Project kick-off: robot vacuum with mop

We have the order for a complete household floor robot that vacuums and mops in one run. Our customer is a large appliance brand that reviews its suppliers every year. Returned robots go to its own repair counters, which have a cross-head screwdriver and little time. Plan for 50,000 robots a year.

What it must do:
- Turn on the spot between chair legs 380 mm apart, and pass under furniture with 110 mm of room.
- Weigh no more than 2.8 kg dry.
- Run for 2 hours in quiet mode, and draw 28 W at full suction. The system is 14.4 V nominal.
- Hold 200 ml of dust and 180 ml of water. Wetness is set from the app, and nothing may drip while the robot is parked.
- Drive at 0.25 m/s and cross sills of 12 mm.
- Cover whole rooms in order, also in the dark, and pick up dust along skirting boards.
- Stop at stairs. Press on furniture with no more than 10 N.
- Let the owner empty, refill and clear hair without tools. The counters must be able to change the battery and the wheel drives with their screwdriver.

What it must fit: the customer's dock has two contacts 66 mm apart, 53 mm in from the robot's front, with 24 V and 0.6 A, and guides the robot by 38 kHz infrared beams. Its adapter has a 5.5 x 2.1 mm plug. Its boundary tape is magnetic.

The robot works indoors on hard floors and short carpet, among hair, lint and spilt water.

We have a toolroom, moulding presses, welding and printing of plastics, an electronics line and assembly. Our suppliers cover sheet metal, die casting, turning, sintering, extrusion, blow moulding, springs, rubber, textiles, foam, motors and batteries.

## Design

**A shape that can always turn**

A D shape reaches into corners, but its own corners swing wide. To turn within 380 mm, its half-width can be only 190 / 1.41 = 134 mm, so the robot would be 269 mm wide. A round body turns in its own width. I choose a body of 164.5 mm radius with a bumper of 168.5 mm. Side brushes make up for the missing corners: each reaches 80 mm from an axis 137 mm from the centre, so bristles sweep some 48 mm beyond the bumper at the front corners, and 13 mm beside the robot.

To work in the dark, the robot maps with a bought laser scanner. A camera would save the turret but needs light. The turret adds 20 mm, and the robot stands 97 mm high against the 110 mm allowed.

**One drawer for dust and water**

A flat water tank under a dry bin is the obvious alternative. Over the pad's 165 cm², 180 ml stands 11 mm deep, or 15 mm with floor and roof. There are only 9 mm under the belly. So dust, water, pump and mop form one unit that slides out at the rear on one latch. Dust sits in the middle, behind the roller, with water beside and behind it.

The dust room is 125 x 55 mm and 35.5 mm high below the filter, about 240 ml. The water room has about 40 cm² over 58 mm, less its draft and a niche, so comfortably over 180 ml. The battery goes ahead of the axle to balance this unit and keep the caster down.

**Wheels that follow the floor**

Each drive wheel hangs on an arm 58.8 mm long that swings 26 degrees and drops 26 mm. If the mouth's bar, 4 mm above the floor, rests on a 12 mm sill, the wheels must reach 8 mm lower, and they can. A vertical slide would need guides that stay free among hair. The arm is the gear case, and the motor sits on its pivot, so its leads only twist.

At 80 rpm a 70 mm wheel gives 0.29 m/s. The 4300 rpm motor therefore needs about 53 to 1: 30/12 x (36/13)³ = 53.1.

At a 12 mm sill the wheel's lever is √(35² − 23²) = 26 mm. If the two wheels carried all of 2.7 kg, each would need 13 N x 26 mm = 0.35 N m. The motor gives 4 W / 450 rad/s = 8.9 mN m, times 53 and about 0.8 for losses: 0.38 N m. Under a tenth to spare, on guessed losses, doesn't yet show that it is enough.

The most loaded teeth are those of the third fine stage. They carry 0.16 N m / 10.8 mm = 15 N on 2.2 mm of face at module 0.6, about 37 MPa with a form factor of 0.3. Acetal yields near 65 MPa, so it stands that for short peaks. Case halves and wheel hubs are PA6-GF30, which keeps the gear centres. The axle runs in two 685 ball bearings. The inboard one reaches into the hub, and its middle is only 3 mm from the tyre's, so the axle hardly bends.

A long spring pulls each arm down. Standing, it gives about 12 N on a 30 mm lever, or 6 N at the wheel.

**Lifting dirt, and keeping hair out of the drive**

The roller is 37 mm across, with three rubber blades and three rows of tufts in a V that sweeps dirt to the middle. An 11,000 rpm motor drives it through 9.2 to 1, so it turns at 1,200 rpm. A square stub couples it, and it lifts out once the guard is unlatched. The mouth's frame floats on a hinge, so its squeegee follows the floor and gives way to rugs.

Air passes the throat, the dust room, the filter and a short duct to a bought blower, so the blower sees only filtered air. It blows against a foam pad and leaves through the wheel wells.

**Even wetness from one small pump**

A wick would be simpler but cannot be set from an app. A diaphragm pump works in bursts. Its water forks three times into eight outlets, all with ways of equal length. All branches are only 1.2 x 0.8 mm: passing a whole burst through one of the last would take some 320 Pa (an estimate), while a dry 1.1 mm outlet opens at 4 x 0.072 / 0.0011 = 260 Pa. So every outlet should open.

**Feeling furniture and stairs**

The front half of the rim is a bumper with 4 mm of travel, two springs and two switches. At the stop the springs give about 2.9 N each. They absorb only some 16 mJ, the energy of 2.7 kg at 0.11 m/s, so wherever the laser or the infrared eyes see something ahead, the controller slows the robot to 0.1 m/s before it touches.

Three infrared sensors look down. The one at the nose is 45 mm ahead of the caster's contact. With 12 N on the wheels and a grip of 0.5, braking from 0.29 m/s takes about 19 mm, which leaves 90 ms to react.

**Moulds for 50,000 a year**

This volume pays for steel moulds, so shells, wheel covers and tank are ABS, mostly 1.6 to 2 mm thick. Usual walls lean 1 degree and deep ones 0.6. Edges where mould halves shut on each other lean 3 degrees. The top plate and dust lid are polycarbonate; gears, caster fork and caster roller are acetal. Foam seals, the inlet flap and the mop pad are cut on steel-rule dies. Axles are turned, springs coiled, and charging pads stamped in brass.

The pack, motors, blower, laser, pump, filter, switches and rolling bearings are bought.

**Wiring, assembly and repair**

One main board carries 24 sockets. Plugs of different pin-out do not fit one another's sockets. Leads to the top and the laser lie in loops, so the top can be held 100 mm above its place while they are plugged in.

The chassis takes sensors, caster, drives, wheel modules, fan, duct, board and laser in turn. The finished top closes it with six screws from below, and the bumper's strip follows with six more. Battery, roller, guard and brushes go in last.

**Check against the brief**

- Chair legs, 380 mm: met, 349 mm. The standing wheels' axle lies 5 mm behind the centre, and the bumper's rubber strip turns at 174.5 mm from it.
- Furniture, 110 mm: met, 97 mm.
- Mass, 2.8 kg: met, 2.5 kg.
- Quiet run, 2 hours: met, 2.28 h. 14.4 V x 3.0 Ah = 43.2 Wh, and 43.2 / 16.5 W = 2.62 h before losses. At full suction, with losses, it lasts only some 81 minutes instead of 93, and the same share leaves 2.62 x 81 / 93 = 2.28 h in quiet mode. Cells of 2.6 Ah and the same size would charge faster, but last only 2.28 x 2.6 / 3.0 = 1.98 h.
- 28 W at full suction: to be tested. An 18 W blower and 10.5 W for the rest would make 28.5 W, so its speed command holds the blower at 17.5 W.
- 14.4 V: met.
- Dust and water: met, about 240 ml and over 180 ml.
- Wetness from the app: to be tested. Bursts set 1 to 3 ml/min, if all outlets run.
- No drips: to be tested. A full tank stands 58 mm high, or 570 Pa, more than the outlets hold back, and a plain pump's valves open in that very direction. The pump is therefore bought with a spring-loaded valve in its delivery, which opens only at 2 kPa, or 2000 / 570 = 3.5 times the tank's pressure. Tightness, and the flow that this costs the pump, are to be tested: with a fifth less, a burst makes only 320 x 0.8 = 256 Pa in a last branch, and some outlets may stay dry. Then the last branches must be narrower.
- Speed: met, 0.29 m/s.
- 12 mm sills: to be tested. Torque must be measured, the tread must bite on the edge, and the small caster relies on its ramp. If any falls short, a stronger motor, deeper tread or larger caster is needed.
- Rooms in order, in the dark: to be tested; the laser needs no light.
- Skirting boards: met in reach, 13 mm past the bumper alongside a wall; pick-up is to be tested.
- Stairs: to be tested, above all on dark floors. No sensor looks down at the rear, so the robot may back only over floor that it has just crossed.
- 10 N on furniture: to be tested. Below about 0.1 m/s there are only 6 N of springs and the switches' small force. Faster, the bumper strikes its stop, so the target hangs on the sensors slowing the robot in time. Whatever they miss is struck with 114 mJ, which takes 11 mm at 10 N, not 4. There the limit is missed, and the bumper needs more travel.
- Dock, adapter and tape: met in fit, with pads 66 mm apart and 53 mm in, a 5.5 x 2.1 mm socket, two 38 kHz receivers and a Hall sensor. The charger's 0.5 A x 16.6 V = 8.3 W stays under the dock's 14.4 W. Homing and tape sensing are to be tested.
- Owner's care without tools: met by latches, a fill plug and pull-off brushes.
- Repair: met for the battery, with two screws. A wheel drive takes nine or more: the top must come off too, since its spring hooks in from above. This must be timed; if too slow, spring and plug must be reachable from below.
- Hair, lint and spilt water: to be tested. Splashes can enter through the exhaust slots, so these need baffles.
- Short carpet: open, since the wet pad cannot lift. The customer must be asked whether owners may peel it off.
- 50,000 a year: not shown until cycle times are worked out, above all for the roller's 96 tufts.

Some weak spots stay open. The tank is welded, so a failed pump means a new tank. Charging at 0.5 A takes over six hours. The customer must be asked about both. Five of the 2 mm pins snap through 1.8 mm throats, which strains the ABS by about 3 %, so they should be fitted once. Some short inside edges of the chassis stay sharp.

design.py (build123d, millimetres) builds the pieces and their assembly, and ends with product, the parts list, where each made piece names the folder of its shop programs. Its other words: bodies: what moves as one, the first standing still; joins: how the copies of a body hold; joints: a tree, each at 0 in the pose drawn; stops: copies that meet at the end of a range; couples: gears, screws, belts and cables; followers: pushed along until they touch; springs: their two ends; cables: drawn only; order: each copy with the way it comes from, and how far; show: about six seconds of the product at work; limbs: a latch, tab or flap that bends as part of its piece; yearly: how many are made in a year; spec: the ratings, loads, sizes and flows of such a product; drives: what moves each axis. Part 1 of 4:

FILE: design.py
"""Robot vacuum with mop, lying on its back: z runs from the top of the turret to the belly, +y is the nose, x the wheel axle."""
import collections
import functools
import math

from build123d import *


SIDES = (-1, 1)
ADD, CUT, KEEP = Mode.ADD, Mode.SUBTRACT, Mode.INTERSECT
WALL, THIN, LEAST_R = 2.0, 1.6, 0.3
CORNER_R, ROOT_R = 1.0, 0.5  # fillets between walls, and at the roots of ribs and posts
DRAFT, DEEP, SHUT = 1.0, 0.6, 3.0  # degrees: on usual walls, on deep ones, and on edges where the mould's halves shut on each other
BIG_PILOT, BIG_CLEAR, BIG_BOSS = 2.45, 3.2, 6.2  # for 2.9 tapping screws
PILOT, CLEAR, BOSS = 1.85, 2.5, 5.0  # for 2.2 tapping screws
ABS_LIP, ACETAL_LIP = 0.1, 0.2  # by which each jaw of a seat closes over a snapped-in pin

# Levels
TOP, DECK, CEILING = 20, 22, 24  # the glossy plate, the shell's deck, its inner face
RIM, SEAM, BELLY, FLOOR = 28, 64, 88, 97  # the chassis' walls end at RIM; FLOOR is what the robot drives on
CLEAR_OF = 100  # cuts from the belly's side start here

# Body
BODY_R, NOSE_R, FLAT_R, SHELL_R, PLATE_R = 164.5, 151, 130, 158.5, 156.5
SLOPE = 0.35  # of the belly, outside FLAT_R
CHAMFER_R, CHAMFER_SLOPE = 146, 1.2
HORN = [(-180, -17), (-137.5, 3), (137.5, 3), (180, -17), (180, 180), (-180, 180)]  # ahead of this line the bumper takes over
BAY_Y, BAY_X = -75, 127
BAY = [(-112, BAY_Y, 3), (112, BAY_Y, 3), (BAY_X + 8, -120), (BAY_X + 8, -180), (-BAY_X - 8, -180), (-BAY_X - 8, -120)]
TONGUE_POST = (66.5, 128)
WELLS = [TONGUE_POST, (151, -13.5), (125.5, -86)]  # the last pair lies under the mop plate
WELL_TIES = [(WELLS[0], 62.5, 6.2), (WELLS[1], 180, 6.4), (WELLS[1], 65, 8.4), (WELLS[2], 207, 6.2)]  # direction and distance of the walls that the wells join
WELL_D, WELL_Z = 8.4, 42
LID_T = 1.8  # battery door and wheel covers
PANEL_ANGLE, PANEL_W, PANEL_Z = -25, 56, 40
SKIRT_Z, SKIRT_END_X, SKIRT_END_LEAN = (CEILING + 0.7, SEAM - 0.2), BAY_X - 0.6, 2.5  # the skirt meets the tank at a slant, so that this lean gives its edge 3 degrees
PLATE_GATE, PLATE_GATE_D = (0, -20), 6  # the top plate's gate

# Turret and laser
TURRET, TURRET_R, COLLAR_Z, PILLAR_R = (0, 32), 39, 15, 34.6
PILLAR_ANGLES = (90, 210, 330)
LASER_EARS, LASER_Z = [(42, 46), (20, -8)], 38
LASER_MOTOR, BELT_Z, HEAD_PULLEY, MOTOR_PULLEY, BELT_D = (-47, 24), 27.5, 54, 7, 1.2
HEAD_Z, PROP_D, PROP_BORE = 5, 7.4, 4.8  # the top of the laser's head; the props that carry the deck

# Bumper
BUMPER_R, BUMPER_IN, LIP_R, STRIP_R, BUMP_TRAVEL = 168.5, 165.3, 163, 155.5, 4
STRIP_SCREW_R, STRIP_SCREW_ANGLES, STRIP_SCREW_Z = 163.5, (8.5, 50, 73, 107, 130, 171.5), 70
LUG_ANGLES = (14.5, 65, 115, 165.5)
STRIP_END = [(150, 9), (163, 0.6, 4), (180, 0.6), (180, 180)]  # the strip's ends fall away inside, and clear the chassis when the bumper rocks on one post
WINDOW_ANGLE, WINDOW_Z, BUFFER_Z, WINDOW_R, WINDOW_T, WINDOW_CORNER = 7.5, 38, 60, 167.1, 1, 7
EYE_ANGLES, EYE_R, EYE_Z = (58, 78, 102, 122), 163.2, 54  # infrared pairs behind the window
DOCK_EYE_ANGLES, DOCK_EYE_R, DOCK_EYE = (83.5, 96.5), 160.5, (5, 7, 2.8)  # receivers for the dock's two beams
TONGUE_Z, TONGUE_END = (25.5, 27.7), 117.5
SIDE_TAB, TAB_REST_X, TAB_RUN = (139.5, 170, 10, 20), (143, 144.6), (4, 22)  # at each end a tab slides between a rib of the chassis and a runner of the shell
BUMP_SPRING_X, BUMP_SPRING_L, BUMP_SWITCH = 55, 18, (70, 113.3)
SPRING_D, EYE_LEAD_X = 5, 24

# Nose
CLIFF_ANGLES, CLIFF_R, CLIFF_SIZE, CLIFF_Z, CLIFF_FLOOR = (33.5, 90, 146.5), 151.5, (18.4, 7.4), 79.5, 71
CLIFF_BARB = (6, 0.4, 2.3)  # its width, its reach, and its ledge above the pocket's floor
CLIFF_PANE, CLIFF_PANE_X = (6.9, 4.3, 0.5), 4.3
BAFFLE = 1.6  # the opaque wall between an emitter and its receiver
TAPE_ANGLE, TAPE_R = 104, 140.5  # the sensor for boundary tape
CASTER, SOCKET_D, SOCKET_Z, STEM_Z = (0, 117.5), 45, 67.5, 59
TRAIL, CASTER_D, CASTER_W = 11, 20, 17
PAD, PAD_SIZE, PAD_T, PAD_Z, PAD_LEG = (33, 116.5), (16, 20), 0.4, 89.6, 8
BRUSH, DISH_R, DISH_Z, BRUSH_R, TUFT_RISE = (101.3, 92), 22, 78, 80, 27
BRUSH_MOTOR, BRUSH_EARS, BRUSH_EAR_Z = (81, 104), [(85, 82), (67, 113)], 68
DOOR = [(-73, 37, 12), (73, 37, 12), (73, 85, 10), (63.5, 91, 2), (63.5, 107, 4), (46, 107, 4), (46, 91, 1),
        (-46, 91, 1), (-46, 107, 4), (-63.5, 107, 4), (-63.5, 91, 2), (-73, 85, 10)]
DOOR_SCREW, DOOR_TAB_X, DOOR_TAB, DIMPLE = (55, 101.5), 40, (37.4, 5.6), (32, 91)
LABEL, LABEL_DEPTH = (-26, 26, -1, 31), 0.2  # the recess for the rating label
BATTERY, BATTERY_Y, BATTERY_PAD = (132, 38, 20), 63, (80, 16, 2)
BATTERY_Z = BELLY - LID_T - 0.7 * BATTERY_PAD[2] - BATTERY[2]
BATTERY_PLUG, BATTERY_PLUG_AT, PLUG_POCKET, BATTERY_LEAD = (24, 10, 7), (-28, 48.8), (-65, 10, 43.2, 54.4), (-51.5, 48.8)
POCKET_Z = BATTERY_Z - BATTERY_PLUG[2] - 0.8

# Wheel module. In its own frame the axle is the origin, x points to the pivot, y to the belly, z outboard.
WHEEL_D, TYRE_W, HUB_D, BLOCKS = 70, 16.5, 60, 26
CASE_X, PIVOT_Z, DROP, SWING = 124.8, 64, 24, 26  # the joint face of the case; the arm's angle as drawn, and its range
TYRE_Z, HUB_SINK_D, HUB_SINK = -18.8, 5.6, 1.2  # the hub's screw is sunk, and so clears the wall of the well
FINE, COARSE, SHIFT, BACKLASH = 0.6, 0.8, 0.3, 0.1  # modules, profile shift
PINION, WHEEL, LAST_PINION, AXLE_GEAR, ROLLER_GEAR, ROLLER_PINION = 13, 36, 12, 30, 20, 18
FACE, PINION_FACE, LAST_FACE, STAGE = 2.2, 3.2, 4.8, 2.8
GEAR_GATE, GATE_GROOVE = (4, 0), (2.8, 0.4)  # the gate of a step gear; width and depth of the groove that its stub runs in
PIN_SEAT, EAR_T = 1.98, 2  # for pressed 2 mm pins; under the heads of screws
FINE_STEP, LOBE_R, HUB_LOBE_R, MOTOR_LOBE_R = FINE * (PINION + WHEEL) / 2, 13.4, 15.3, 13.8
PLATE_T, SLEEVE_R, JOURNAL_R, TRUNNION_D = 1.8, 14.4, 13.6, 6
AXLE_D, AXLE_FLAT, AXLE_ENDS, BEARING_Z, BEARING_D, BEARING_W, COLLAR_D, AXLE_GEAR_Z = 5, 4.4, (-16.6, 12.8), (-9.8, 0.4), 11, 5, 6.6, 8.8
COLLAR_START, FLAT_END, AXLE_TAP, MOTOR_SCREW, MOTOR_TAP = BEARING_Z[1] + BEARING_W, BEARING_Z[0] - 1, 6, 8.5, 4
LUG_REACH, LUG_R, WHEEL_SPRING_X, WHEEL_SPRING_D, ANCHOR_Y = (3.3, -30.8), 4.5, 132.8, 6.5, -22
LUG_PIN_D, LUG_PIN_L, ANCHOR_PIN, FORK_Y = 4, 10.9, (2, 8), ANCHOR_Y + 3.4
LUG_NOSE, MOTOR_CLOCK = (-4.5, 0.85), 20  # the cam for the lift switch; the turn that sets the motor's screws square to its gear
TYRE_WELL_X, TYRE_WELL_END, ROOF_Z = (103, 127), 35, 42
ARM_WELL = [(104, -25, 0), (143.5, -25, 7), (143.5, 36, 20), (138.5, 52.5, 20), (131, 69, 2), (84, 69, 3), (84, 38, 3), (104, 38, 0)]
COVER = [(74.5, 22.5, 6), (102.8, 22.5, 0), (102.8, 36, 4), (143.5, 36, 7), (143.5, 26.5, 0), (156, 26.5, 0), (156, 71.3, 0), (74.5, 71.3, 1)]
COVER_SCREWS, COVER_SEAT_D, COVER_GATE_X = [(80, 65.5, 84), (96.5, 27, 86.2), (139.5, 47, 77)], 7.2, 91.6
SADDLE_X, TRUNNION_X = (107.8, 110.5), (130.2, 132.8)
SPEAKER = (-106, 54)

# Main roller
ROLLER_X, ROLLER_Y, ROLLER_Z, ROLLER_D, CORE_D, CORE_L, TWIST, ROWS = 4.5, -43, 79.5, 37, 17, 155, 72, 3
CORE_BORE, SLOT_W, SLOT_DEPTH, TUFT_D, TUFT_DEPTH, TUFT_HOLE = 11.6, 2, 2.3, 2.4, 2.5, 4.2
SLOT_R = CORE_D / 2 - SLOT_DEPTH + SLOT_W / 2  # of the helix through the middle of a slot's round floor
TUFT_X = [s * (6.5 + 4.5 * k) for k in range(16) for s in SIDES]
ROW_ANGLES = [70 + 360 * k / ROWS for k in range(ROWS)]  # of the blades; the tufts stand between them
TROUGH_X, TROUGH_R, GUARD_Z, GUARD_T = (-76, 85), 21.3, 86, 2.3
GUARD_X, GUARD_Y, GUARD_LATCH_X = (-80, 97), (-74.6, -13), (-54, 72.5)
GUARD_HOOK_X, GUARD_HOOK_W, GUARD_HOOK_Y, GUARD_HOOK_Z = (-58, 62), 6, -70.6, 83.6
MOUTH_X, MOUTH_HALF, CHEEK, RAIL, MOUTH_PLAY = (-75, 84), 19.7, 2.6, (2, 3.3), 0.3  # the floating frame: its opening, its ends, its front and rear rails
MOUTH_PIVOT, MOUTH_ARM_X, MOUTH_ARM_W, MOUTH_FLOAT = (-17, 83.6), (-29, 38), 6, 3.5  # y and z of its hinge; degrees that it sinks to the floor
THROAT_X, THROAT_Z, SILL_Z = (-40, 49), 55, 73
DRIVE_BEARING, IDLE_BEARING, DRIVE_BEARING_Z, DRIVE_BOSS_D = (10, 15, 4), (4, 9, 4), -4.9, 18  # 6700 and 684: bore, outside, width
DRIVE_X, STRAP_X, STRAP_SPAN, STRAP_Z, ROLLER_MOTOR_D = -87.3, -72, 18.5, 52, 27.7
DRIVE_RELIEFS = [(6.3, 5.7), (4.8, 8.5)]  # radius and reach of the room for the bearing's inner ring, and for the gear's hub

# Air path
FAN_SEAL_T, INLET_SEAL_T, OUTLET_SEAL_T, LID_SEAL_T, SEAL_WEB = 2.5, 2.8, 2.2, 2, 1.6  # foam; a quarter to two fifths of it is squeezed
FAN, FAN_Z, FAN_EAR_R, FAN_EAR_ANGLES = (58, 5), (42, 56), 39, (150, -20, 60)
PORT_X, DUCT_Z, DUCT_EARS = (3, 53), (27.5, 40.3), [(17, -30), (72, -62)]

# Boards
BOARD, BOARD_Y, BOARD_Z, BOARD_T = (128, 74), 89, 54, 1.6
BOARD_SCREWS = [(-58, 58), (58, 58), (-49, 118), (49, 118), (0, 78)]
KEY_BOARD, KEY_BOARD_Y, KEY_BOARD_Z, KEY_SCREWS = (24, 56), 106, 29, [(-7, 116), (7, 84)]
KEY_Y, LAMP_Y = 127, 90
IR_BOARD, IR_PART, IR_HOLES = (17.6, 6.8, 1.0), (3.8, -1.2), (3.8, 2.1)

# Dust and water unit
TANK_Y, TANK_Z, TANK_TOP_Z, STEP_Z = -77, 27.75, 25, 76.5
DUST_X, DUST_Y, FILTER_Z = 62.5, (-134.5, -79), (39.5, 50.5)
HINGE_Y, HINGE_D, HINGE_ARM_X, KNUCKLE_X, KNUCKLE_Z, LID_SWING = -74, 3.6, (56, 62.2), (62.6, 70), 31, 97  # the lid turns ahead of the dust room, so that the filter passes it
LATCH_Y, LATCH_TRAVEL, LATCH_FOOT_Z, STEM_HALF, CATCH_HALF, CATCH_L, CATCH_Z, RAMP_ANGLE = -154, 3, 69, 9, 5, 8.5, DECK + 0.3, 20
STEM_GUIDE = (LATCH_Y - 1.15, LATCH_Y + 1.05)  # the stem bears on the front face, so that the seals keep their squeeze
CREASE_Z, CREASE_ANGLES, WING_SEAM_ANGLE = 44, (8, 47), 42  # lines on its back, in degrees from the middle
MOP_Y, MOP_X, MOP_Z, MOP_R = -75, 139.5, 91.3, 163
NOTCH, NOTCH_Z = [(-21, -141, 2), (21, -141, 2), (40, -170), (-40, -170)], 76.3
NOTCH_SCREW, REAR_ROLLER, REAR_ROLLER_D = (25, -154.5), (0, -149.5, 89), 13
PUMP, PUMP_PORT, STRAINER_X, FILL, CONTACT_X = (84, -99), 5, -80, (-90, -103), 88
OUTLETS, OUTLET_PITCH, OUTLET_D, BRANCH, BRANCH_Y = 8, 28, 1.1, (1.2, 0.8), (-89, -85.6, -82.2)  # the branches' width and depth, and the line of each fork
HOOK_STRIPS = [(85, -96), (50, -125)]
BRUSH_CATCH_Z, LID_TAB_X, FILTER_TAB_X, FLAP_SWING = 84, -40, 40, 70
HOOK_T, CLOTH_T = 2, 5  # the pad stands 1.3 past FLOOR: it carries the weight that the wheels' springs leave, 3.5 N empty and 6 N full


def polar(r, angle, centre=(0, 0)):
    return centre[0] + r * math.cos(math.radians(angle)), centre[1] + r * math.sin(math.radians(angle))


def both(*spots):
    """These places on the left and on the right."""
    return [(s * x, *rest) for x, *rest in spots for s in SIDES]


def side(s, points):
    return [(s * x, *rest) for x, *rest in points]


def chain(*steps):
    """Gear centres from the origin on, each a distance and a direction from the one before."""
    centres = [(0, 0)]
    for distance, angle in steps:
        centres.append(polar(distance, angle, centres[-1]))
    return centres


def belly_z(r):
    return BELLY - SLOPE * max(r - FLAT_R, 0)


ARM_GEARS = chain((COARSE * (LAST_PINION + AXLE_GEAR) / 2, -18), (FINE_STEP, -8), (FINE_STEP, 8))
ARM_L = ARM_GEARS[-1][0] + math.sqrt(FINE_STEP ** 2 - ARM_GEARS[-1][1] ** 2)
ARM_GEARS.append((ARM_L, 0))
ARM_EARS = [(12, 12.2), (37.3, 7.2), (5, -16.2), (54.3, -16.3)]
LUG = (ARM_L + LUG_REACH[0], LUG_REACH[1])
PIVOT_Y = ARM_L * math.cos(math.radians(DROP))
AXLE_Z = PIVOT_Z + ARM_L * math.sin(math.radians(DROP))
RIDE = polar(ARM_L, 180 + SWING - DROP, (PIVOT_Y, PIVOT_Z))  # y and z of the axle when the robot stands on its wheels
DRIVE_GEARS = chain((COARSE * (LAST_PINION + ROLLER_GEAR) / 2, 38), (FINE_STEP, 25), (FINE * (ROLLER_PINION + WHEEL) / 2, 25))
DRIVE_EARS = [(10, 24.3), (23.5, -2.4), (46, 35.5)]
ROLLER_MOTOR = (ROLLER_Y + DRIVE_GEARS[-1][0], ROLLER_Z - DRIVE_GEARS[-1][1])  # y, z
STRAP_SCREWS = [(STRAP_X, ROLLER_MOTOR[0] + s * STRAP_SPAN) for s in SIDES]
FAN_EARS = [polar(FAN_EAR_R, a, FAN) for a in FAN_EAR_ANGLES]
PILLARS = [polar(PILLAR_R, a, TURRET) for a in PILLAR_ANGLES]
STRIP_SCREWS = [polar(STRIP_SCREW_R, a) for a in STRIP_SCREW_ANGLES]
STRIP_PLAN = STRIP_END + side(-1, STRIP_END[::-1])


def arm_frame(s):
    return Location(Plane((s * CASE_X, 0, AXLE_Z), x_dir=(0, *polar(1, -DROP)), z_dir=(s, 0, 0)))


def on_arm(s, spot, z=0):
    """A place of the right arm's frame, on the arm of side s."""
    return arm_frame(s) * Pos(spot[0], s * spot[1], z)


LUG_AT = on_arm(1, LUG).position
LIFT_SWITCH, DROP_STOP_Y = (CASE_X - 2, LUG_AT.Y - 6), LUG_AT.Y - LUG_PIN_D / 2
SPRING_HOOK_Y = (ANCHOR_Y - ANCHOR_PIN[0] / 2, LUG_AT.Y + LUG_PIN_D / 2)  # the wheel spring's hooks bear on the far sides of their pins
SWITCH, SWITCH_MIDDLE, PLUNGER_OUT, LIFT_PRESSED = (12.8, 6.5, 5.8), -2.6, 3.7, 3.45  # pressed, the lever is 5.25 from the pegs; every switch has tripped by 5.3
SWITCH_PEGS, HOOK_H = [(SWITCH_MIDDLE + s * 3.25, -5) for s in SIDES], SWITCH[2] + 0.1


# ---------------------------------------------------------------- sketches and features

def rect(x0, x1, y0, y1):
    return [(x0, y0), (x1, y0), (x1, y1), (x0, y1)]


def around(centre, width, depth):
    return rect(centre[0] - width / 2, centre[0] + width / 2, centre[1] - depth / 2, centre[1] + depth / 2)


def turned_by(angle, points):
    return [(*polar(math.hypot(x, y), angle + math.degrees(math.atan2(y, x))), *rest) for x, y, *rest in points]


def outline(points, r=0, grow=0, plane=Plane.XY):
    """A sketch through corners (x, y) or (x, y, radius), grown all round."""
    corners = [Vector(*p[:2]) for p in points]
    before, after = corners[-1:] + corners[:-1], corners[1:] + corners[:1]
    hand = math.copysign(1, sum(b.cross(c).Z for b, c in zip(corners, after)))
    grown, radii = [], []
    for a, b, c, point in zip(before, corners, after, points):
        n, m = ((q - p).normalized().cross(Vector(0, 0, hand)) for p, q in ((a, b), (b, c)))
        grown.append(b + (n + m) * (grow / (1 + n.dot(m))))
        radius = point[2] if len(point) > 2 else r
        radii.append(radius and max(radius + grow * math.copysign(1, hand * n.cross(m).Z), LEAST_R))
    with BuildSketch(plane) as sketch:
        Polygon(*(grown if hand > 0 else grown[::-1]), align=None)
        for corner, radius in zip(grown, radii):
            if radius:
                fillet(sketch.vertices().sort_by_distance(corner)[0], radius)
    return sketch.sketch


def taper(z0, z1, draft):
    return abs(z1 - z0) * math.tan(math.radians(draft))


def block(points, z0, z1, r=0, grow=0, draft=DRAFT, mode=ADD, plane=Plane.XY):
    """An outline drawn at z0 and extruded to z1, where the draft has made it narrower."""
    start, end = outline(points, r, grow, plane.offset(z0)), outline(points, r, grow - taper(z0, z1, draft), plane.offset(z1))
    if not draft:
        extrude(start, z1 - z0, dir=plane.z_dir, mode=mode)
    elif any(arc.radius < LEAST_R + 0.01 for sketch in (start, end) for arc in sketch.edges().filter_by(GeomType.CIRCLE)):
        loft([start, end], ruled=True, mode=mode)
    else:
        prism = Solid.extrude(start.face(), plane.z_dir * (z1 - z0))
        add(prism.draft(prism.faces().sort_by(Axis(plane.origin, plane.z_dir))[1:-1], plane.offset(z0), draft * math.copysign(1, z1 - z0)), mode=mode)


def bowl(points, z0, z1, r=0, grow=0, draft=DRAFT, floor=CORNER_R):
    """A block whose end at z1 is rounded: the room of a pocket, or its back."""
    with BuildPart() as part:
        block(points, z0, z1, r, grow, draft)
        if floor:
            fillet(part.edges().filter_by_position(Axis.Z, z1 - 0.01, z1 + 0.01), floor)
    return part.part


def corners(shape, way=1):
    """The sharp inside edges of a piece. With way -1, the outside edges of a room that is to be cut from a piece."""
    beside = collections.defaultdict(list)
    for face in shape.faces():
        for edge in face.edges():
            beside[edge].append((face.normal_at(edge @ 0.5), edge % 0.5))
    return ShapeList(edge for edge, sides in beside.items() if len(sides) == 2 and way * sides[1][0].cross(sides[0][0]).dot(sides[0][1]) > 0.5)


def posts(spots, d, z0, z1, draft=DRAFT, mode=ADD, tip=None):
    """Round posts or holes, d across at z0 and narrower at z1."""
    tip = tip or d - 2 * taper(z0, z1, draft)
    with Locations(*[(x, y, (z0 + z1) / 2) for x, y, *_ in spots]):
        if tip == d:
            Cylinder(d / 2, abs(z1 - z0), mode=mode)
        else:
            Cone(*(v / 2 for v in ((d, tip) if z1 > z0 else (tip, d))), abs(z1 - z0), mode=mode)


def holes(spots, d, z0, z1):
    posts(spots, d, z0, z1, 0, CUT)


def cored(spots, d, mouth, floor):
    """Holes that a drafted core pin forms."""
    posts(spots, d, mouth, floor, DEEP, CUT)


def lead_in(spots, d, mouth, way):
    """A chamfer at the mouth of a bore that runs this way along z."""
    posts(spots, d + 0.8, mouth - 0.1 * way, mouth + 0.35 * way, mode=CUT, tip=d - 0.1)


def rod(d, start, end, tip=None, mode=ADD):
    start, end = Vector(start), Vector(end)
    with Locations(Plane((start + end) / 2, z_dir=end - start).location):
        if tip:
            Cone(d / 2, tip / 2, (end - start).length, mode=mode)
        else:
            Cylinder(d / 2, (end - start).length, mode=mode)


def turned(profile, centre=(0, 0), start=-90, arc=360, mode=ADD):
    """A profile of (r, z) revolved about an upright axis."""
    plane = Plane((*centre, 0), x_dir=(*polar(1, start), 0), z_dir=(*polar(1, start - 90), 0))
    revolve(outline(profile, plane=plane), Axis((*centre, 0), (0, 0, 1)), arc, mode=mode)


def along_x(profile, x0, x1, r=0, mode=ADD):
    """A profile of (y, z) extruded along x."""
    block(profile, x0, x1, r, draft=0, mode=mode, plane=Plane.YZ)


def cradle(y, z, r, reach=40, flare=DRAFT):
    """Profile of a half-round seat about (y, z) that opens toward the belly, or away from it if reach is negative."""
    wide = r + taper(0, reach, flare)
    with BuildSketch(Plane.YZ) as sketch:
        with BuildLine():
            ThreePointArc((y - r, z), (y, z - math.copysign(r, reach)), (y + r, z))
            Polyline((y + r, z), (y + wide, z + reach), (y - wide, z + reach), (y - r, z))
        make_face()
    return sketch.sketch


def seat(x0, x1, y, z, r, reach=40, flare=DRAFT, mode=CUT):
    extrude(cradle(y, z, r, reach, flare).moved(Pos(x0, 0, 0)), x1 - x0, dir=(1, 0, 0), mode=mode)


def pin_seat(y, z, d, half, x=0, way=1, lip=ABS_LIP):
    """A pin along x snaps into this from the belly's side, or from the top's if way is -1."""
    rod(d + 0.02, (x - half, y, z), (x + half, y, z), mode=CUT)
    flank = [(d / 2 - lip, 0), (d / 2 - lip, d / 2), (d / 2 + 1, d / 2 + 4)]
    along_x([(y + u, z + way * v) for u, v in flank + side(-1, flank[::-1])], x - half, x + half, mode=CUT)


def vault(x0, x1, y, z, r, ease):
    """A half-round pocket along x with drafted, rounded ends."""
    with BuildPart() as pocket:
        seat(x0 - 2, x1 + 2, y, z, r, CLEAR_OF - z, mode=ADD)
        block(rect(x0, x1, y - 2 * r, y + 2 * r), CLEAR_OF + 1, z - r - 1, draft=DEEP, mode=KEEP)
        fillet(corners(pocket.part, -1).filter_by_position(Axis.Z, z - r - 1, CLEAR_OF - 1), ease)
    return pocket.part


def other_hand(piece, about=Plane.YZ):
    with BuildPart() as mirrored:
        add(piece)
        mirror(about=about, mode=Mode.REPLACE)
    return mirrored.part


# ---------------------------------------------------------------- chassis

def dishes(inset):
    for centre in both(BRUSH):
        turned([(0, DISH_Z - inset), (DISH_R + 0.4 * inset, DISH_Z - inset, 6), (DISH_R + 19.5 + 0.4 * inset, DISH_Z + 15 - inset), (0, DISH_Z + 15 - inset)], centre, mode=CUT)


@functools.cache
def belly(drop):
    """The front of the belly with its chamfer and brush dishes, lowered by drop."""
    with BuildPart() as part:
        edge = belly_z(CHAMFER_R) - drop
        turned([(0, 50), (CHAMFER_R + 9, 50), (CHAMFER_R + 9, edge - 9 * CHAMFER_SLOPE), (CHAMFER_R, edge), (FLAT_R, BELLY - drop, 40), (0, BELLY - drop)])
        dishes(drop)
    return part.part


def let_in(points, depth, grow):
    """The room of a flush cover: what lies over the belly, lowered by depth, inside an outline."""
    with BuildPart() as part:
        block(points, 66, CLEAR_OF, grow=grow, draft=0)
        add(belly(depth), mode=CUT)
    return part.part


def cliff_plan(angle):
    return turned_by(angle, around((CLIFF_R, 0), *CLIFF_SIZE[::-1]))


def hull(inset):
    """The tub as one solid, smaller all round by inset."""
    nose, edge = NOSE_R - inset, belly_z(CHAMFER_R) - 1.4 * inset
    knee = edge - (nose - CHAMFER_R) * CHAMFER_SLOPE
    with BuildPart() as gap:  # the bumper's room
        turned([(CHAMFER_R - 6, edge + 6 * CHAMFER_SLOPE), (nose, knee), (nose + taper(knee, TOP, DEEP), TOP), (175, TOP), (175, edge + 6 * CHAMFER_SLOPE)])
        block(HORN, CLEAR_OF, TOP - 1, grow=inset, draft=DEEP, mode=KEEP)
    with BuildPart() as part:
        turned([(0, CEILING - inset), (BODY_R - inset, CEILING - inset), (BODY_R - inset, SEAM), (163 - inset, belly_z(163 - inset) - inset, 3 - inset),
                (FLAT_R, BELLY - inset, 40), (0, BELLY - inset)])
        add(gap.part, mode=CUT)
        block(BAY, CLEAR_OF, TOP, grow=inset, draft=DEEP, mode=CUT)
        if inset:
            fillet(corners(part.part, -1).filter_by_position(Axis.Z, RIM, BELLY).filter_by_position(Axis.Y, -BODY_R, 0), CORNER_R - 0.2)
        dishes(inset)
    return part.part


def recesses(w):
    """The shallow seats in the belly; with w, the walls round them."""
    with BuildPart() as right:
        add(let_in(COVER, LID_T + 0.1 + w, 0.2 + w))
        posts([DIMPLE], 18 + 2 * w, BELLY + 0.5, BELLY - 1.5 - w, tip=7 + w)
        mirror(about=Plane.YZ)
    with BuildPart() as middle:
        block(DOOR, BELLY + 2, BELLY - LID_T - w, grow=0.2 + w, draft=0)
        block(rect(*GUARD_X, BAY_Y - 6, GUARD_Y[1]), BELLY + 6, GUARD_Z - w, 1.5, 0.2 + w, 0)
    return [right.part, middle.part]


def wheel_wells(w):
    """For the two tyres and the caster."""
    with BuildPart() as socket:
        posts([CASTER], SOCKET_D + 2 * w, BELLY + 2, SOCKET_Z - w)
        fillet(socket.edges().sort_by(Axis.Z)[0], CORNER_R + w)
    well = vault(TYRE_WELL_X[0] - 0.8 * w, TYRE_WELL_X[1] + 0.8 * w, *RIDE, WHEEL_D / 2 + 1.2 + 0.8 * w, CORNER_R + 0.8 * w)
    return [well, other_hand(well), socket.part]


def arm_wells(w):
    well = bowl(ARM_WELL, BELLY + 2, ROOF_Z - w, grow=w, draft=DEEP, floor=0 if w else CORNER_R)
    return [well, other_hand(well)]


def pockets(w):
    """For the battery, for its plug and the slack of its lead, for the roller, and the roller's throat."""
    floor = CORNER_R + w
    return [bowl(around((0, BATTERY_Y), BATTERY[0] + 3, BATTERY[1] + 3), BELLY, BATTERY_Z - w, 4, w, floor=floor),
            bowl(rect(*PLUG_POCKET), BATTERY_Z + 5, POCKET_Z - w, 3.6, w, floor=floor),
            vault(TROUGH_X[0] - w, TROUGH_X[1] + w, ROLLER_Y, ROLLER_Z, TROUGH_R + w, floor),
            bowl(rect(*THROAT_X, BAY_Y - 6, ROLLER_Y + 2), BELLY + 2, THROAT_Z - w, 2, w, floor=floor)]


def niches(w):
    """For the roller's bearing block, the guard's latches and the hinges of the mouth's frame"""
    with BuildPart() as part:
        block(rect(TROUGH_X[1] - 3, TROUGH_X[1] + 7, ROLLER_Y - 6.4, ROLLER_Y + 6.4), BELLY, ROLLER_Z - 6.1 - w, 0.5, w)
        for x in GUARD_LATCH_X:
            block(rect(x - 8.6, x + 8.6, -18 - w, -10.4), BELLY + 2, 76 - w, 0.5, 0.8 * w)
            block(rect(x - 8.3, x + 8.3, -12, 0), BELLY + 2, 84.5 - w, 1.5, 0.8 * w)
        for x in MOUTH_ARM_X:
            block(rect(x - 8.6, x + 8.6, -25, GUARD_Y[1] - 0.2), GUARD_Z + 1, MOUTH_PIVOT[1] - 3 - w, 0.5, 0.8 * w)
    return part.part


def bulge(w):
    """The blister over the roller's gear case."""
    with BuildPart() as part:
        along_x([(-61 + w, 86 - w), (-55 + w / 3, 92 - w, 5), (-31 - w / 3, 92 - w, 5), (-25 - w, 86 - w)], -104, -78)
        block(rect(-101 + w, GUARD_X[0] + 0.5 - w, -70, -20), 83, 93, draft=3, mode=KEEP)
    return part.part


def caster_ramp():
    """Leads sills up to the caster."""
    with BuildPart() as part:
        along_x([(126, BELLY - 3), (126, BELLY - 0.1), (131, BELLY - 0.1), (146.5, 84.3), (146.5, 80)], -25, 25)
        block([(-22.5, 125), (22.5, 125), (14.5, 148), (-14.5, 148)], 79, BELLY, draft=10, mode=KEEP)
    return part.part


# Posts in the tub: their places and the level of their tops
POSTS = [(both(*LASER_EARS), LASER_Z), (FAN_EARS, FAN_Z[1]), (DUCT_EARS, DUCT_Z[0] + WALL), (BOARD_SCREWS, BOARD_Z), (STRAP_SCREWS, STRAP_Z), (both(*BRUSH_EARS), BRUSH_EAR_Z)]


def arm_gaps():
    """Beside each arm the well is the outer wall."""
    with BuildPart() as gaps:
        for s in SIDES:
            block(side(s, rect(141.5, 156, -1, 34.7)), TOP, 70, draft=SHUT)
    return gaps.part


def skirt_room():
    """The shell's skirt takes the place of the tub's wall, up to the seam."""
    with BuildPart() as room:
        turned([(162.2 - taper(TOP, SEAM, SHUT), TOP), (240, TOP), (240, SEAM), (162.2, SEAM)])
    return room.part


def wall_notches():
    """Notches and windows that open toward the top"""
    with BuildPart() as notches:
        for s in SIDES:
            block(side(s, rect(PORT_X[1], KNUCKLE_X[1] + 1.4, BAY_Y - 4, BAY_Y + 4)), TOP, KNUCKLE_Z + 0.6, draft=SHUT)  # for the dust lid's hinges
            block(around((s * EYE_LEAD_X, NOSE_R - 1), 8.5, 10), TOP, RIM + 13, draft=SHUT)  # for the bumper's leads
        block(rect(*PORT_X, BAY_Y - 3, BAY_Y + 4), TOP, DUCT_Z[1], grow=1.3, draft=SHUT)  # the suction port
        block(around((CONTACT_X, BAY_Y), 15.4, 8), TOP, RIM + 7, draft=SHUT)  # for the tank's contacts
        for x in GUARD_LATCH_X:  # for the barbs of the guard and of the cliff holders
            block(rect(x - 4.4, x + 4.4, -11.8, -6.6), 72, 82.5, draft=SHUT)
        for angle in CLIFF_ANGLES:
            block(turned_by(angle, around((CLIFF_R - CLIFF_SIZE[1] / 2 - 1, 0), 3.2, CLIFF_BARB[0] + 1.4)), 68, CLIFF_FLOOR + CLIFF_BARB[2] + 0.1, draft=SHUT)
    return notches.part


def stub_window():
    """The roller's stub passes the trough's end here"""
    with BuildPart() as window:
        block(rect(GUARD_X[0] + 0.3, TROUGH_X[0] + 2, ROLLER_Y - 4.9, ROLLER_Y + 4.9), BELLY, ROLLER_Z - 4.4, draft=SHUT)
    return window.part


def chassis_room():
    """The inside of the tub, less its wells, bosses and ribs. Their roots are filleted as they are cut out of it."""
    with BuildPart() as room:
        add(hull(WALL))
        add(bulge(1.8))
        posts([(0, 0)], 350, TOP - 2, RIM, 0)
        add(skirt_room())
        for angle in CLIFF_ANGLES:
            block(cliff_plan(angle), TOP, CLIFF_FLOOR - THIN, 1, 0.7, DEEP)
        add(arm_gaps())
        for well in wheel_wells(WALL):
            add(well, mode=CUT)
            fillet(room.edges(Select.NEW), CORNER_R)
        add(recesses(WALL), mode=CUT)
        fillet(room.edges(Select.NEW).filter_by(Axis.X).group_by(Axis.Y)[0], CORNER_R)
        for pocket in pockets(WALL):
            add(pocket, mode=CUT)
            fillet(room.edges(Select.NEW), CORNER_R)
        for well in arm_wells(WALL):
            add(well, mode=CUT)
            inboard = room.edges(Select.NEW).filter_by_position(Axis.X, -TYRE_WELL_X[1] + 4, TYRE_WELL_X[1] - 4)
            fillet([edge for edge in inboard if edge.center().Z < ROOF_Z or edge.center().Y > TYRE_WELL_END], CORNER_R)
        with BuildPart(mode=CUT):  # screw wells and wheel wells join the walls beside them fully
            posts(both(*WELLS), WELL_D + 1.6 * WALL, BELLY + 2, WELL_Z - WALL, DEEP)
            for s in SIDES:
                for (x, y), angle, reach in WELL_TIES:
                    block(side(s, [(x + u, y + v) for u, v in turned_by(angle, rect(0, reach, -4.4, 4.4))]), WELL_Z - 1, BELLY, draft=-DEEP)
        fillet(room.edges(Select.NEW).filter_by_position(Axis.Y, -BODY_R, BAY_Y), ROOT_R)
        add(niches(WALL), mode=CUT)
        with BuildPart(mode=CUT):
            for x in (STRAP_X - 7, STRAP_X + 6):  # the roller motor's cradle
                block(around((x, ROLLER_MOTOR[0]), 2, 22), BELLY, ROLLER_MOTOR[1] + 6, draft=0.5)
            rod(ROLLER_MOTOR_D, (STRAP_X - 10, *ROLLER_MOTOR), (STRAP_X + 10, *ROLLER_MOTOR), mode=CUT)
            with BuildPart():  # the saddle that keeps the roller's gear case from turning about its motor
                block(around((DRIVE_X + 4.4, ROLLER_Y), 3.6, DRIVE_BOSS_D + 6), BELLY + 3, ROLLER_Z - 4.5, draft=0.5)
                seat(DRIVE_X, DRIVE_X + 8, ROLLER_Y, ROLLER_Z, DRIVE_BOSS_D / 2 + 0.15, -8)
            for angle in CLIFF_ANGLES:
                block(cliff_plan(angle), CLIFF_Z + 9, CLIFF_FLOOR - THIN, 1, 1.7, DEEP)
            for s in SIDES:
                block(side(s, [(143.5, 31), (152, 31), (152, 34), (134.5, 76), (128.5, 76), (128.5, 68)]), ROOF_Z - WALL - 0.3, BELLY, draft=-DEEP)
            add(arm_gaps(), mode=CUT)
            posts(both(DOOR_SCREW, *COVER_SCREWS[:2]), BOSS, 74.6, BELLY + 1, -0.5)
            posts(both(COVER_SCREWS[0]), COVER_SEAT_D + 2 * THIN, COVER_SCREWS[0][2] - LID_T - THIN, BELLY + 1, -2)  # the wall round a sunk seat
        posts([CASTER], 8, STEM_Z, SOCKET_Z, -0.5, CUT)
        fillet(room.edges(Select.NEW), CORNER_R)
        with BuildPart(mode=CUT):
            for spots, z in POSTS:
                posts(spots, BOSS - 0.4, z, BELLY + 1, -0.5)
        fillet(room.edges(Select.NEW).filter_by(lambda edge: edge.is_closed), ROOT_R)
    return room.part


def hook_taper(at, s, z, way, reach):
    """The flanks of a switch's hook, and of the steel that forms its barb."""
    back = at[1] - SWITCH[1] - 0.1
    with BuildPart() as part:
        block(around((s * (at[0] + SWITCH_MIDDLE), back - 0.4), 4.4, 3.2), z - 2.5 * way, z + reach * way, draft=SHUT)
    return part.part


def switch_seat(at, s, z, way):
    """Two pegs and a snap hook for a microswitch that lies on the face z"""
    x, back, high = at[0] + SWITCH_MIDDLE, at[1] - SWITCH[1] - 0.1, HOOK_H
    posts([(s * (at[0] + u), at[1] + v) for u, v in SWITCH_PEGS], 1.9, z - way, z + 4 * way, 0)
    hook = [(-1.15, -0.5), (-0.06, -0.5), (0, high), (0.55, high), (0.55, high + 0.3), (-0.4, high + 1.8), (-1, high + 1.8)]
    with BuildPart() as arm:
        along_x([(back + u, z + way * v) for u, v in hook], s * x - 3, s * x + 3)
        add(hook_taper(at, s, z, way, high + 2), mode=KEEP)
    add(arm.part)


def hook_window(at, s, z, mode):
    """The mould reaches the hook's barb through this."""
    back = at[1] - SWITCH[1] - 0.1
    block(around((s * (at[0] + SWITCH_MIDDLE), back + 0.8), 4.5, 1.72), z - 1.5, z + 1.5, draft=0, mode=mode)


def make_chassis():
    with BuildPart() as chassis:
        add(hull(0))
        add(bulge(0))
        for angle in CLIFF_ANGLES:
            block(cliff_plan(angle), CEILING, CLIFF_Z, 1, THIN + 0.6, DEEP)
            fillet(chassis.edges(Select.NEW).sort_by(SortBy.LENGTH)[-2:], CORNER_R)
        add(caster_ramp())
        for spot in both(PAD):  # plinths of the charging pads
            block(around(spot, 23.6, 27.6), BELLY - 3, BELLY + 0.6, 5, draft=10)
            block(around(spot, PAD_SIZE[0] - 1, PAD_SIZE[1] - 2.4), BELLY, PAD_Z, draft=0)
        block(around((0, PAD[1]), 2 * PAD[0] - 19, 22), BELLY - 1, BELLY + 0.6, draft=10)  # they run on into the caster's socket
        block(rect(*LABEL), BELLY + 1, BELLY - LABEL_DEPTH, 2.5, draft=0, mode=CUT)
        for pocket in (*recesses(0), *wheel_wells(0), *arm_wells(0), *pockets(0), niches(0)):
            add(pocket, mode=CUT)
        cored(both(*WELLS), WELL_D, BELLY + 2, WELL_Z)
        add(chassis_room(), mode=CUT)
        with BuildPart():  # in each wheel well: saddles, ride stop, a cover boss; on its roof: the drop stop, the spring's fork and the switch's seat
            block(rect(*SADDLE_X, 36.5, 70), ROOF_Z - 1, PIVOT_Z + 2, draft=0.5)
            seat(SADDLE_X[0] - 1, SADDLE_X[1] + 1, PIVOT_Y, PIVOT_Z, JOURNAL_R + 0.2, 3)
            block(rect(*TRUNNION_X, PIVOT_Y - 6.3, PIVOT_Y + 5.5), ROOF_Z - 1, PIVOT_Z + 1, draft=0.5)
            seat(TRUNNION_X[0] - 1, TRUNNION_X[1] + 1, PIVOT_Y, PIVOT_Z, TRUNNION_D / 2 + 0.15, 3)
            block(around((136, RIDE[0]), 2.4, 12), ROOF_Z - 1, RIDE[1] - HUB_LOBE_R + 0.08)
            posts(COVER_SCREWS[2:], BOSS + 0.4, ROOF_Z - 1, COVER_SCREWS[2][2] - LID_T, 0.5)
            block(rect(CASE_X + 2.1, CASE_X + 4.3, DROP_STOP_Y - 10, DROP_STOP_Y + 0.05), ROOF_Z - 1, LUG_AT.Z - 2, draft=0.5)
            with BuildPart():
                for x0, x1 in ((-5, -1.1), (1.1, 5.4)):
                    block(rect(WHEEL_SPRING_X + x0, WHEEL_SPRING_X + x1, ANCHOR_Y - 4, FORK_Y + 0.05), ROOF_Z - 1, LUG_AT.Z - 2.4, draft=0.5)
                pin_seat(ANCHOR_Y, LUG_AT.Z, ANCHOR_PIN[0], ANCHOR_PIN[1] / 2 + 0.1, WHEEL_SPRING_X, -1)
            fence = CASE_X + LUG_PIN_L + 0.5  # keeps the spring's hook on the arm's pin
            block(rect(fence, fence + 1.5, DROP_STOP_Y - 1, 59), ROOF_Z - 1, LUG_AT.Z - 3.5, draft=0.5)
            block(rect(*TAB_REST_X, *TAB_RUN), ROOF_Z - 1, RIM, draft=0.5)  # carries the bumper's end
            switch_seat(LIFT_SWITCH, 1, ROOF_Z - WALL, -1)
            mirror(about=Plane.YZ)
        with BuildPart(mode=CUT):  # openings on both sides
            block([(120, 38.2), (126, 38.2), (126, DROP_STOP_Y), (136, DROP_STOP_Y), (136, 47.5), (126, 47.5), (126, 66), (120, 66)], 36, ROOF_Z + 1, 0.6, draft=0)  # for the arm's lug
            block(around((88.5, PIVOT_Y), 7, 14), 36, ROOF_Z + 1, 2, draft=0)  # for the motor's lead
            hook_window(LIFT_SWITCH, 1, ROOF_Z - 1, ADD)
            for x in (97.5, 103, 114.5):  # for the exhaust and the speaker
                block(around((x, SPEAKER[1]), 3, 24), 36, ROOF_Z + 1, 1, draft=0)
            for x, y, z in COVER_SCREWS:
                posts([(x, y)], PILOT, z + 0.5, z - 8, 0)
            for x, y, z in COVER_SCREWS[::2]:
                posts([(x, y)], COVER_SEAT_D, z - LID_T, BELLY, -2)
            block(around((DOOR_TAB_X, 36.7), 11, 7.6), 80, BELLY - LID_T + 0.2, draft=0)  # for the door's tabs
            for end in SIDES:
                block(around((PAD[0], PAD[1] + end * (PAD_SIZE[1] / 2 + 0.2)), PAD_LEG + 0.4, 1.2), 80, 92, draft=0)
            block(around(PAD, PAD_LEG + 2, PAD_SIZE[1] + 3), 80, BELLY - WALL)
            posts(WELLS, BIG_CLEAR, WELL_Z - 3, WELL_Z + 1, 0)
            posts([BRUSH], 8.2, DISH_Z - 4, DISH_Z + 1, 0)
            posts([DOOR_SCREW], PILOT, BELLY - 1, 78, 0)
            block(around((COVER_GATE_X, COVER[0][1]), 6, 1.4), BELLY - LID_T, BELLY + 1, draft=0)  # clears the stub of the cover's gate
            block(rect(COVER[1][0], TYRE_WELL_X[1], COVER[1][1] - 0.2, TYRE_WELL_END), BELLY - LID_T - 0.1, BELLY + 1, draft=0)  # the cover's seat runs out into the tyre's well
            mirror(about=Plane.YZ)
        with BuildPart(mode=CUT):  # cliff sensors, the guard's hooks, the battery's lead, the caster's stem
            for angle in CLIFF_ANGLES:
                block(cliff_plan(angle), CLIFF_FLOOR, BELLY, 1, draft=-DEEP)
                block(turned_by(angle, around((CLIFF_R + 0.6, 0), 4.6, 12)), 60, CLIFF_FLOOR + 1, 1, draft=0)
                block(turned_by(angle, around((CLIFF_R, -CLIFF_SIZE[0] / 2), 3, 1.4)), CLIFF_Z - 1.8, BELLY, draft=-DEEP)  # clears the stub of the holder's gate
            for x in GUARD_HOOK_X:
                block(around((x, GUARD_HOOK_Y + 1.75), GUARD_HOOK_W + 0.8, 4.3), GUARD_HOOK_Z, GUARD_Z + 1, draft=0)
            block(around(BATTERY_LEAD, 11, 8.6), POCKET_Z - 3, POCKET_Z + 1, 2, draft=0)
            posts([CASTER], 4.25, SOCKET_Z + 0.5, STEM_Z - 0.5, 0.55)
        add([wall_notches(), stub_window()], mode=CUT)
        for r, reach in DRIVE_RELIEFS:  # the roller's gear turns clear of the guard's ledge
            seat(DRIVE_X, DRIVE_X + reach, ROLLER_Y, ROLLER_Z, r, -r)
        for spots, z in POSTS:
            holes(spots, PILOT, z - 0.5, z + 8)
    return chassis.part


def make_battery_door():
    with BuildPart() as door:
        block(DOOR, BELLY - LID_T, BELLY, draft=0)
        for x, y in both((DOOR_TAB_X, DOOR_TAB[0])):
            block(around((x, y), 10, DOOR_TAB[1]), BELLY - LID_T, BELLY - LID_T - 1.5, 1, draft=0)
        holes(both(DOOR_SCREW), CLEAR, 80, CLEAR_OF)
        holes(both(DOOR_SCREW), 5.4, BELLY - 0.8, CLEAR_OF)
    return door.part

@functools.cache
def make_wheel_cover_right():
    with BuildPart() as cover:
        add(let_in(COVER, LID_T, 0))
        for x, y, z in COVER_SCREWS[::2]:
            posts([(x, y)], 6.8, z - LID_T, BELLY + 1, -2)
        posts(COVER_SCREWS[1:2], 6, BELLY - LID_T - 0.1, BELLY - 1, 0)
        # caps of the two saddles
        block(rect(*SADDLE_X, PIVOT_Y - 10, PIVOT_Y + 10), BELLY, PIVOT_Z + 8, draft=0.5)
        rod(2 * JOURNAL_R + 0.4, (SADDLE_X[0] - 1, PIVOT_Y, PIVOT_Z), (SADDLE_X[1] + 1, PIVOT_Y, PIVOT_Z), mode=CUT)
        block(rect(*TRUNNION_X, PIVOT_Y - 3, PIVOT_Y + 4), BELLY, PIVOT_Z + TRUNNION_D / 2 + 0.15, draft=0.5)
        fillet(corners(cover.part).filter_by_position(Axis.X, SADDLE_X[0] - 1, TRUNNION_X[1] + 1).filter_by_position(Axis.Y, PIVOT_Y - 11, PIVOT_Y + 11).filter_by_position(Axis.Z, 76, 86.5), ROOT_R)
        add(belly(0), mode=KEEP)
        posts([(0, 0)], 2 * NOSE_R, 50, CLEAR_OF, 0, KEEP)
        for x, y, z in COVER_SCREWS:
            holes([(x, y)], CLEAR, z - 3, CLEAR_OF)
            posts([(x, y)], 4.8, z + (z > 86), CLEAR_OF, -DRAFT, CUT)
    return cover.part


def make_wheel_cover_left():
    return other_hand(make_wheel_cover_right())


# ---------------------------------------------------------------- top

def panel_frame(s):
    """z points out of the side panel, y to the belly."""
    out = polar(1, PANEL_ANGLE if s > 0 else 180 - PANEL_ANGLE)
    return Plane((0, 0, 0), x_dir=(-out[1], out[0], 0), z_dir=(*out, 0))


PANEL_LEAN = taper(PANEL_Z, SEAM + 3, SHUT)
PANEL = [((PANEL_LEAN - PANEL_W) / 2, PANEL_Z, 4), ((PANEL_W - PANEL_LEAN) / 2, PANEL_Z, 4), ((PANEL_W + PANEL_LEAN) / 2, SEAM + 3), (-(PANEL_W + PANEL_LEAN) / 2, SEAM + 3)]


def skirt_gaps():
    """The room of the bumper and of the side panels. Its edges lean 3 degrees"""
    with BuildPart() as gaps:
        block(HORN, SKIRT_Z[0], CLEAR_OF, grow=-0.4, draft=-SHUT)
        block(HORN, SKIRT_Z[0], TOP - 4, grow=-0.4, draft=-DRAFT)
        for s in SIDES:
            block(PANEL, 150, 230, grow=0.15, draft=0, plane=panel_frame(s))
    return gaps.part


def make_top_shell():
    root, hem = SKIRT_Z
    with BuildPart() as rear:  # the skirt, behind the bumper only
        turned([(SHELL_R - 1, TOP + 0.4), (164, TOP + 0.4, 4), (BODY_R, hem), (BODY_R - WALL, hem), (162, root, CORNER_R), (SHELL_R - 1, root)])
        add(skirt_gaps(), mode=CUT)
        block(rect(-SKIRT_END_X, SKIRT_END_X, -180, -60), root, SEAM + 1, draft=-SKIRT_END_LEAN, mode=CUT)
    with BuildPart() as shell:
        turned([(0, DECK), (PLATE_R + 0.3, DECK), (PLATE_R + 0.3, TOP + 0.4), (SHELL_R - 0.2, TOP + 0.4), (SHELL_R, CEILING + 0.7), (PLATE_R + 0.4, CEILING + 0.7), (PLATE_R - 0.3, CEILING), (0, CEILING)])
        add(rear.part)
        # the turret's collar
        holes([TURRET], 2 * TURRET_R - 2, TOP, RIM)
        turned([(31.8, COLLAR_Z), (TURRET_R - 0.2, COLLAR_Z), (TURRET_R, DECK), (TURRET_R, CEILING), (TURRET_R - 1.8, CEILING), (TURRET_R - 2, COLLAR_Z + WALL, ROOT_R), (31.8, COLLAR_Z + WALL)], TURRET)
        fillet(corners(shell.part).filter_by_position(Axis.Z, DECK - 0.1, DECK + 0.1).sort_by(SortBy.LENGTH)[0], ROOT_R)
        holes(PILLARS, CLEAR, COLLAR_Z - 1, COLLAR_Z + WALL + 1)
        posts(both(*WELLS), BIG_BOSS, WELL_Z - WALL, CEILING - 1, -0.5)
        fillet(shell.edges(Select.NEW), ROOT_R)
        holes(both(*WELLS), BIG_PILOT, WELL_Z - 1, WELL_Z - 12)
        posts(KEY_SCREWS, BOSS, KEY_BOARD_Z, CEILING - 1, -DRAFT)
        fillet(shell.edges(Select.NEW), ROOT_R)
        holes(KEY_SCREWS, PILOT, KEY_BOARD_Z + 0.5, DECK + 1.2)
        holes([(0, KEY_Y)], 11, TOP, RIM)
        holes([(0, LAMP_Y)], 5, TOP, RIM)
        holes([PLATE_GATE], PLATE_GATE_D + 4, TOP, RIM)  # clears the stub of the top plate's gate
        for s in SIDES:
            # seats of the bumper's springs and switches, and the runners of its tongues
            end = TONGUE_END - BUMP_SPRING_L
            block(side(s, rect(BUMP_SPRING_X - 4.2, BUMP_SPRING_X + 4.2, end - 1.5, end + 8)), CEILING - 0.5, CEILING + 6)
            block(side(s, rect(BUMP_SPRING_X - 2.7, BUMP_SPRING_X + 2.7, end, end + 10)), CEILING, CEILING + 7, draft=-0.5, mode=CUT)
            switch_seat(BUMP_SWITCH, s, CEILING, 1)
            hook_window(BUMP_SWITCH, s, CEILING - 1, CUT)
            for x, y0, y1 in ((61, 116, 140), (73, 116, 134), (152, *TAB_RUN)):
                block(side(s, rect(x - 0.6, x + 0.6, y0, y1)), CEILING - 0.5, TONGUE_Z[0] - 0.2, draft=0)
        for x in range(-100, 101, 25):  # runners over the tank
            block(rect(x - 0.6, x + 0.6, -math.sqrt(144 ** 2 - x * x), -70), CEILING - 0.5, CEILING + 0.7, draft=0)
        # props round the turret: they stand over the heads of the laser's screws, on the chassis' posts
        posts(both(*LASER_EARS), PROP_D, LASER_Z - EAR_T - 0.1, CEILING - 1, -0.5)
        fillet(shell.edges(Select.NEW), ROOT_R)
        cored(both(*LASER_EARS), PROP_BORE, LASER_Z, CEILING)
        # the latch's slot, on whose rear edge the seals press the catch, and its lead-in under the rim
        block(rect(-CATCH_HALF - 0.5, CATCH_HALF + 0.5, LATCH_Y - 1, LATCH_Y - 0.6 + CATCH_L), TOP, RIM, draft=0, mode=CUT)
        along_x([(-166, CEILING + 0.8 - taper(-166, -160, RAMP_ANGLE)), (-160, CEILING + 0.8), (-166, CEILING + 0.8)], -CATCH_HALF - 1, CATCH_HALF + 1, mode=CUT)
    return shell.part


def make_top_plate():
    with BuildPart() as plate:
        turned([(0, TOP), (PLATE_R - 1, TOP), (PLATE_R, TOP + 1), (PLATE_R, DECK), (0, DECK)])
        holes([TURRET], 2 * TURRET_R + 0.5, TOP - 1, DECK + 1)
        lead_in([TURRET], 2 * TURRET_R + 0.5, DECK, -1)  # clears the fillet of the shell's collar
    return plate.part


def make_turret_hood():
    with BuildPart() as hood:
        turned([(0, 0), (TURRET_R - 0.3, 0, 2), (TURRET_R, 6), (TURRET_R - 1.8, 6), (TURRET_R - 2, WALL), (0, WALL)])
        for angle in PILLAR_ANGLES:
            posts([polar(PILLAR_R, angle)], BOSS, 1, COLLAR_Z)
            block(turned_by(angle, rect(PILLAR_R + 1, TURRET_R - 0.6, -1.3, 1.3)), 1.5, COLLAR_Z)
            holes([polar(PILLAR_R, angle)], PILOT, COLLAR_Z + 0.5, COLLAR_Z - 6)
    return hood.part


def side_panel(with_switch):
    """A piece of the skirt with a flange behind it; z points outward."""
    with BuildPart() as flange:
        turned([(160.5, PANEL_Z - 3), (162.12, PANEL_Z - 3), (162.46, SEAM - 0.2), (160.8, SEAM - 0.2)])
        block(rect(-PANEL_W / 2 - 3, PANEL_W / 2 + 3, -180, -100), TOP, BELLY, draft=0, mode=KEEP)
        block(PANEL, 155, 170, grow=-1.8, mode=CUT, plane=Plane.XZ)
    with BuildPart() as upright:
        turned([(161.9, PANEL_Z - 1), (164.2, PANEL_Z - 1), (BODY_R, SEAM - 0.2), (162.3, SEAM - 0.2)])
        block(PANEL, 150, 170, draft=0, mode=KEEP, plane=Plane.XZ)
        add(flange.part)
    with BuildPart() as panel:
        add(upright.part.rotate(Axis.X, -90))
        block(rect(-PANEL_W, PANEL_W, TOP, SEAM - 0.2), 156, 166, mode=KEEP)
        middle = (PANEL_Z + SEAM) / 2
        if with_switch:
            block(around((0, middle), 45, 21), 162.5, PANEL_PAD - THIN, 3)
            block(around((0, middle), 41.5, 17.5), 166, PANEL_PAD, 2, mode=CUT)
            block(around((ROCKER_AT, middle), 19.1, 12.8), 150, 166, draft=0, mode=CUT)  # the opening of a 19 x 13 rocker
            holes([(JACK_AT, middle)], 8.1, 150, 166)
    return panel.part


PANEL_PAD, ROCKER_AT, JACK_AT = 159.5, -8.5, 13


def make_side_panel():
    return side_panel(False)


def make_switch_panel():
    return side_panel(True)


# ---------------------------------------------------------------- bumper

def window_band(r0, r1, z0, z1, margin=0):
    """The front arc that the infrared window takes, with round upper corners. Its ends lean 3 degrees"""
    x, y = polar(300, WINDOW_ANGLE)
    with BuildPart() as band:
        turned(rect(r0, r1, z0, z1), start=0, arc=180)
        block([(0, 0), (x, y), (x, x), (-x, x), (-x, y)], BELLY, TOP, grow=margin + taper(BUFFER_Z, BELLY, SHUT), draft=SHUT, mode=KEEP)
        fillet(band.edges().filter_by(GeomType.LINE).group_by(Axis.Z)[0], WINDOW_CORNER)
    return band.part


def window_recess(r0, r1):
    return window_band(r0, r1, WINDOW_Z - 0.2, SEAM + 1, 0.3)


def bumper_core():
    """The mould's core reaches out to this cone, which crosses the bumper's two end faces."""
    with BuildPart() as core:
        turned([(0, TONGUE_Z[1]), (BUMPER_IN - 0.2, TONGUE_Z[1]), (BUMPER_IN - 0.2 + taper(TONGUE_Z[1], SEAM + 1, SHUT), SEAM + 1), (0, SEAM + 1)])
    return core.part


def make_bumper():
    with BuildPart() as bumper:
        turned([(LIP_R, DECK), (BUMPER_R - 0.5, DECK, 4), (BUMPER_R, SEAM), (BUMPER_IN, SEAM), (BUMPER_IN - 0.4, TONGUE_Z[1]), (LIP_R - 0.1, TONGUE_Z[1])], start=0, arc=180)
        block(rect(-180, 180, 0.6, 180), SEAM + 1, TOP, draft=DEEP, mode=KEEP)
        with BuildPart(mode=CUT):  # the core's share of the end faces is drafted its way
            add(bumper_core())
            block(rect(-180, 180, -5, 1.1), TONGUE_Z[1] - 1, SEAM + 2, draft=-DEEP, mode=KEEP)
        with BuildPart(mode=Mode.PRIVATE) as recess:
            add(window_recess(WINDOW_R - 1, 172))
            posts([(0, 0)], 2 * WINDOW_R + 0.08, WINDOW_Z - 1, SEAM + 2, 0.75, CUT)
        add(recess.part, mode=CUT)
        for angle in STRIP_SCREW_ANGLES:
            block(turned_by(angle, [(STRIP_SCREW_R - 2.3, -2.3, 2.2), (166, -2.3), (166, 2.3), (STRIP_SCREW_R - 2.3, 2.3, 2.2)]), SEAM, TONGUE_Z[0], draft=-0.5)
        holes(STRIP_SCREWS, PILOT, SEAM + 0.5, SEAM - 9)
        for angle in EYE_ANGLES:  # each infrared board lies on three ribs; the middle one parts the emitter's notch from the receiver's
            for end in SIDES:
                block(turned_by(angle, around((165, end * IR_PART[0]), 10, 2 * IR_PART[0] - BAFFLE - 0.4)), SEAM + 1, EYE_Z - 3.5, draft=0.5, mode=CUT)
            for at in (-2 * IR_PART[0], 0, 2 * IR_PART[0]):
                block(turned_by(angle, rect(EYE_R + 0.05, 166, at - 0.6, at + 0.6)), EYE_Z + 4, TONGUE_Z[0], draft=-0.5)
        for angle in DOCK_EYE_ANGLES:  # each dock receiver sits between two shades, behind a notch
            block(turned_by(angle, around((165, 0), 10, DOCK_EYE[0] - 0.8)), SEAM + 1, EYE_Z - 3.5, draft=0.5, mode=CUT)
            for at in (end * (DOCK_EYE[0] / 2 + 0.7) for end in SIDES):
                block(turned_by(angle, rect(DOCK_EYE_R, 166, at - 0.6, at + 0.6)), EYE_Z + 4, TONGUE_Z[0], draft=-0.5)
        with BuildPart(mode=Mode.PRIVATE) as tongues:
            for s in SIDES:
                block(side(s, rect(51, 76, TONGUE_END, 165)), *TONGUE_Z, 1, draft=0)
                block(side(s, rect(BUMP_SPRING_X - 1.5, BUMP_SPRING_X + 1.5, TONGUE_END - 9, TONGUE_END + 1)), *TONGUE_Z, draft=0)
                block(side(s, rect(*SIDE_TAB)), *TONGUE_Z, 2, draft=0)
                block(side(s, around((TONGUE_POST[0], TONGUE_POST[1] + BUMP_TRAVEL / 2), 6.8, 6.5 + BUMP_TRAVEL)), TOP, RIM, 2, draft=0, mode=CUT)
            posts([(0, 0)], 2 * LIP_R + 2, TOP, RIM, 0, KEEP)
        add(tongues.part)
    return bumper.part
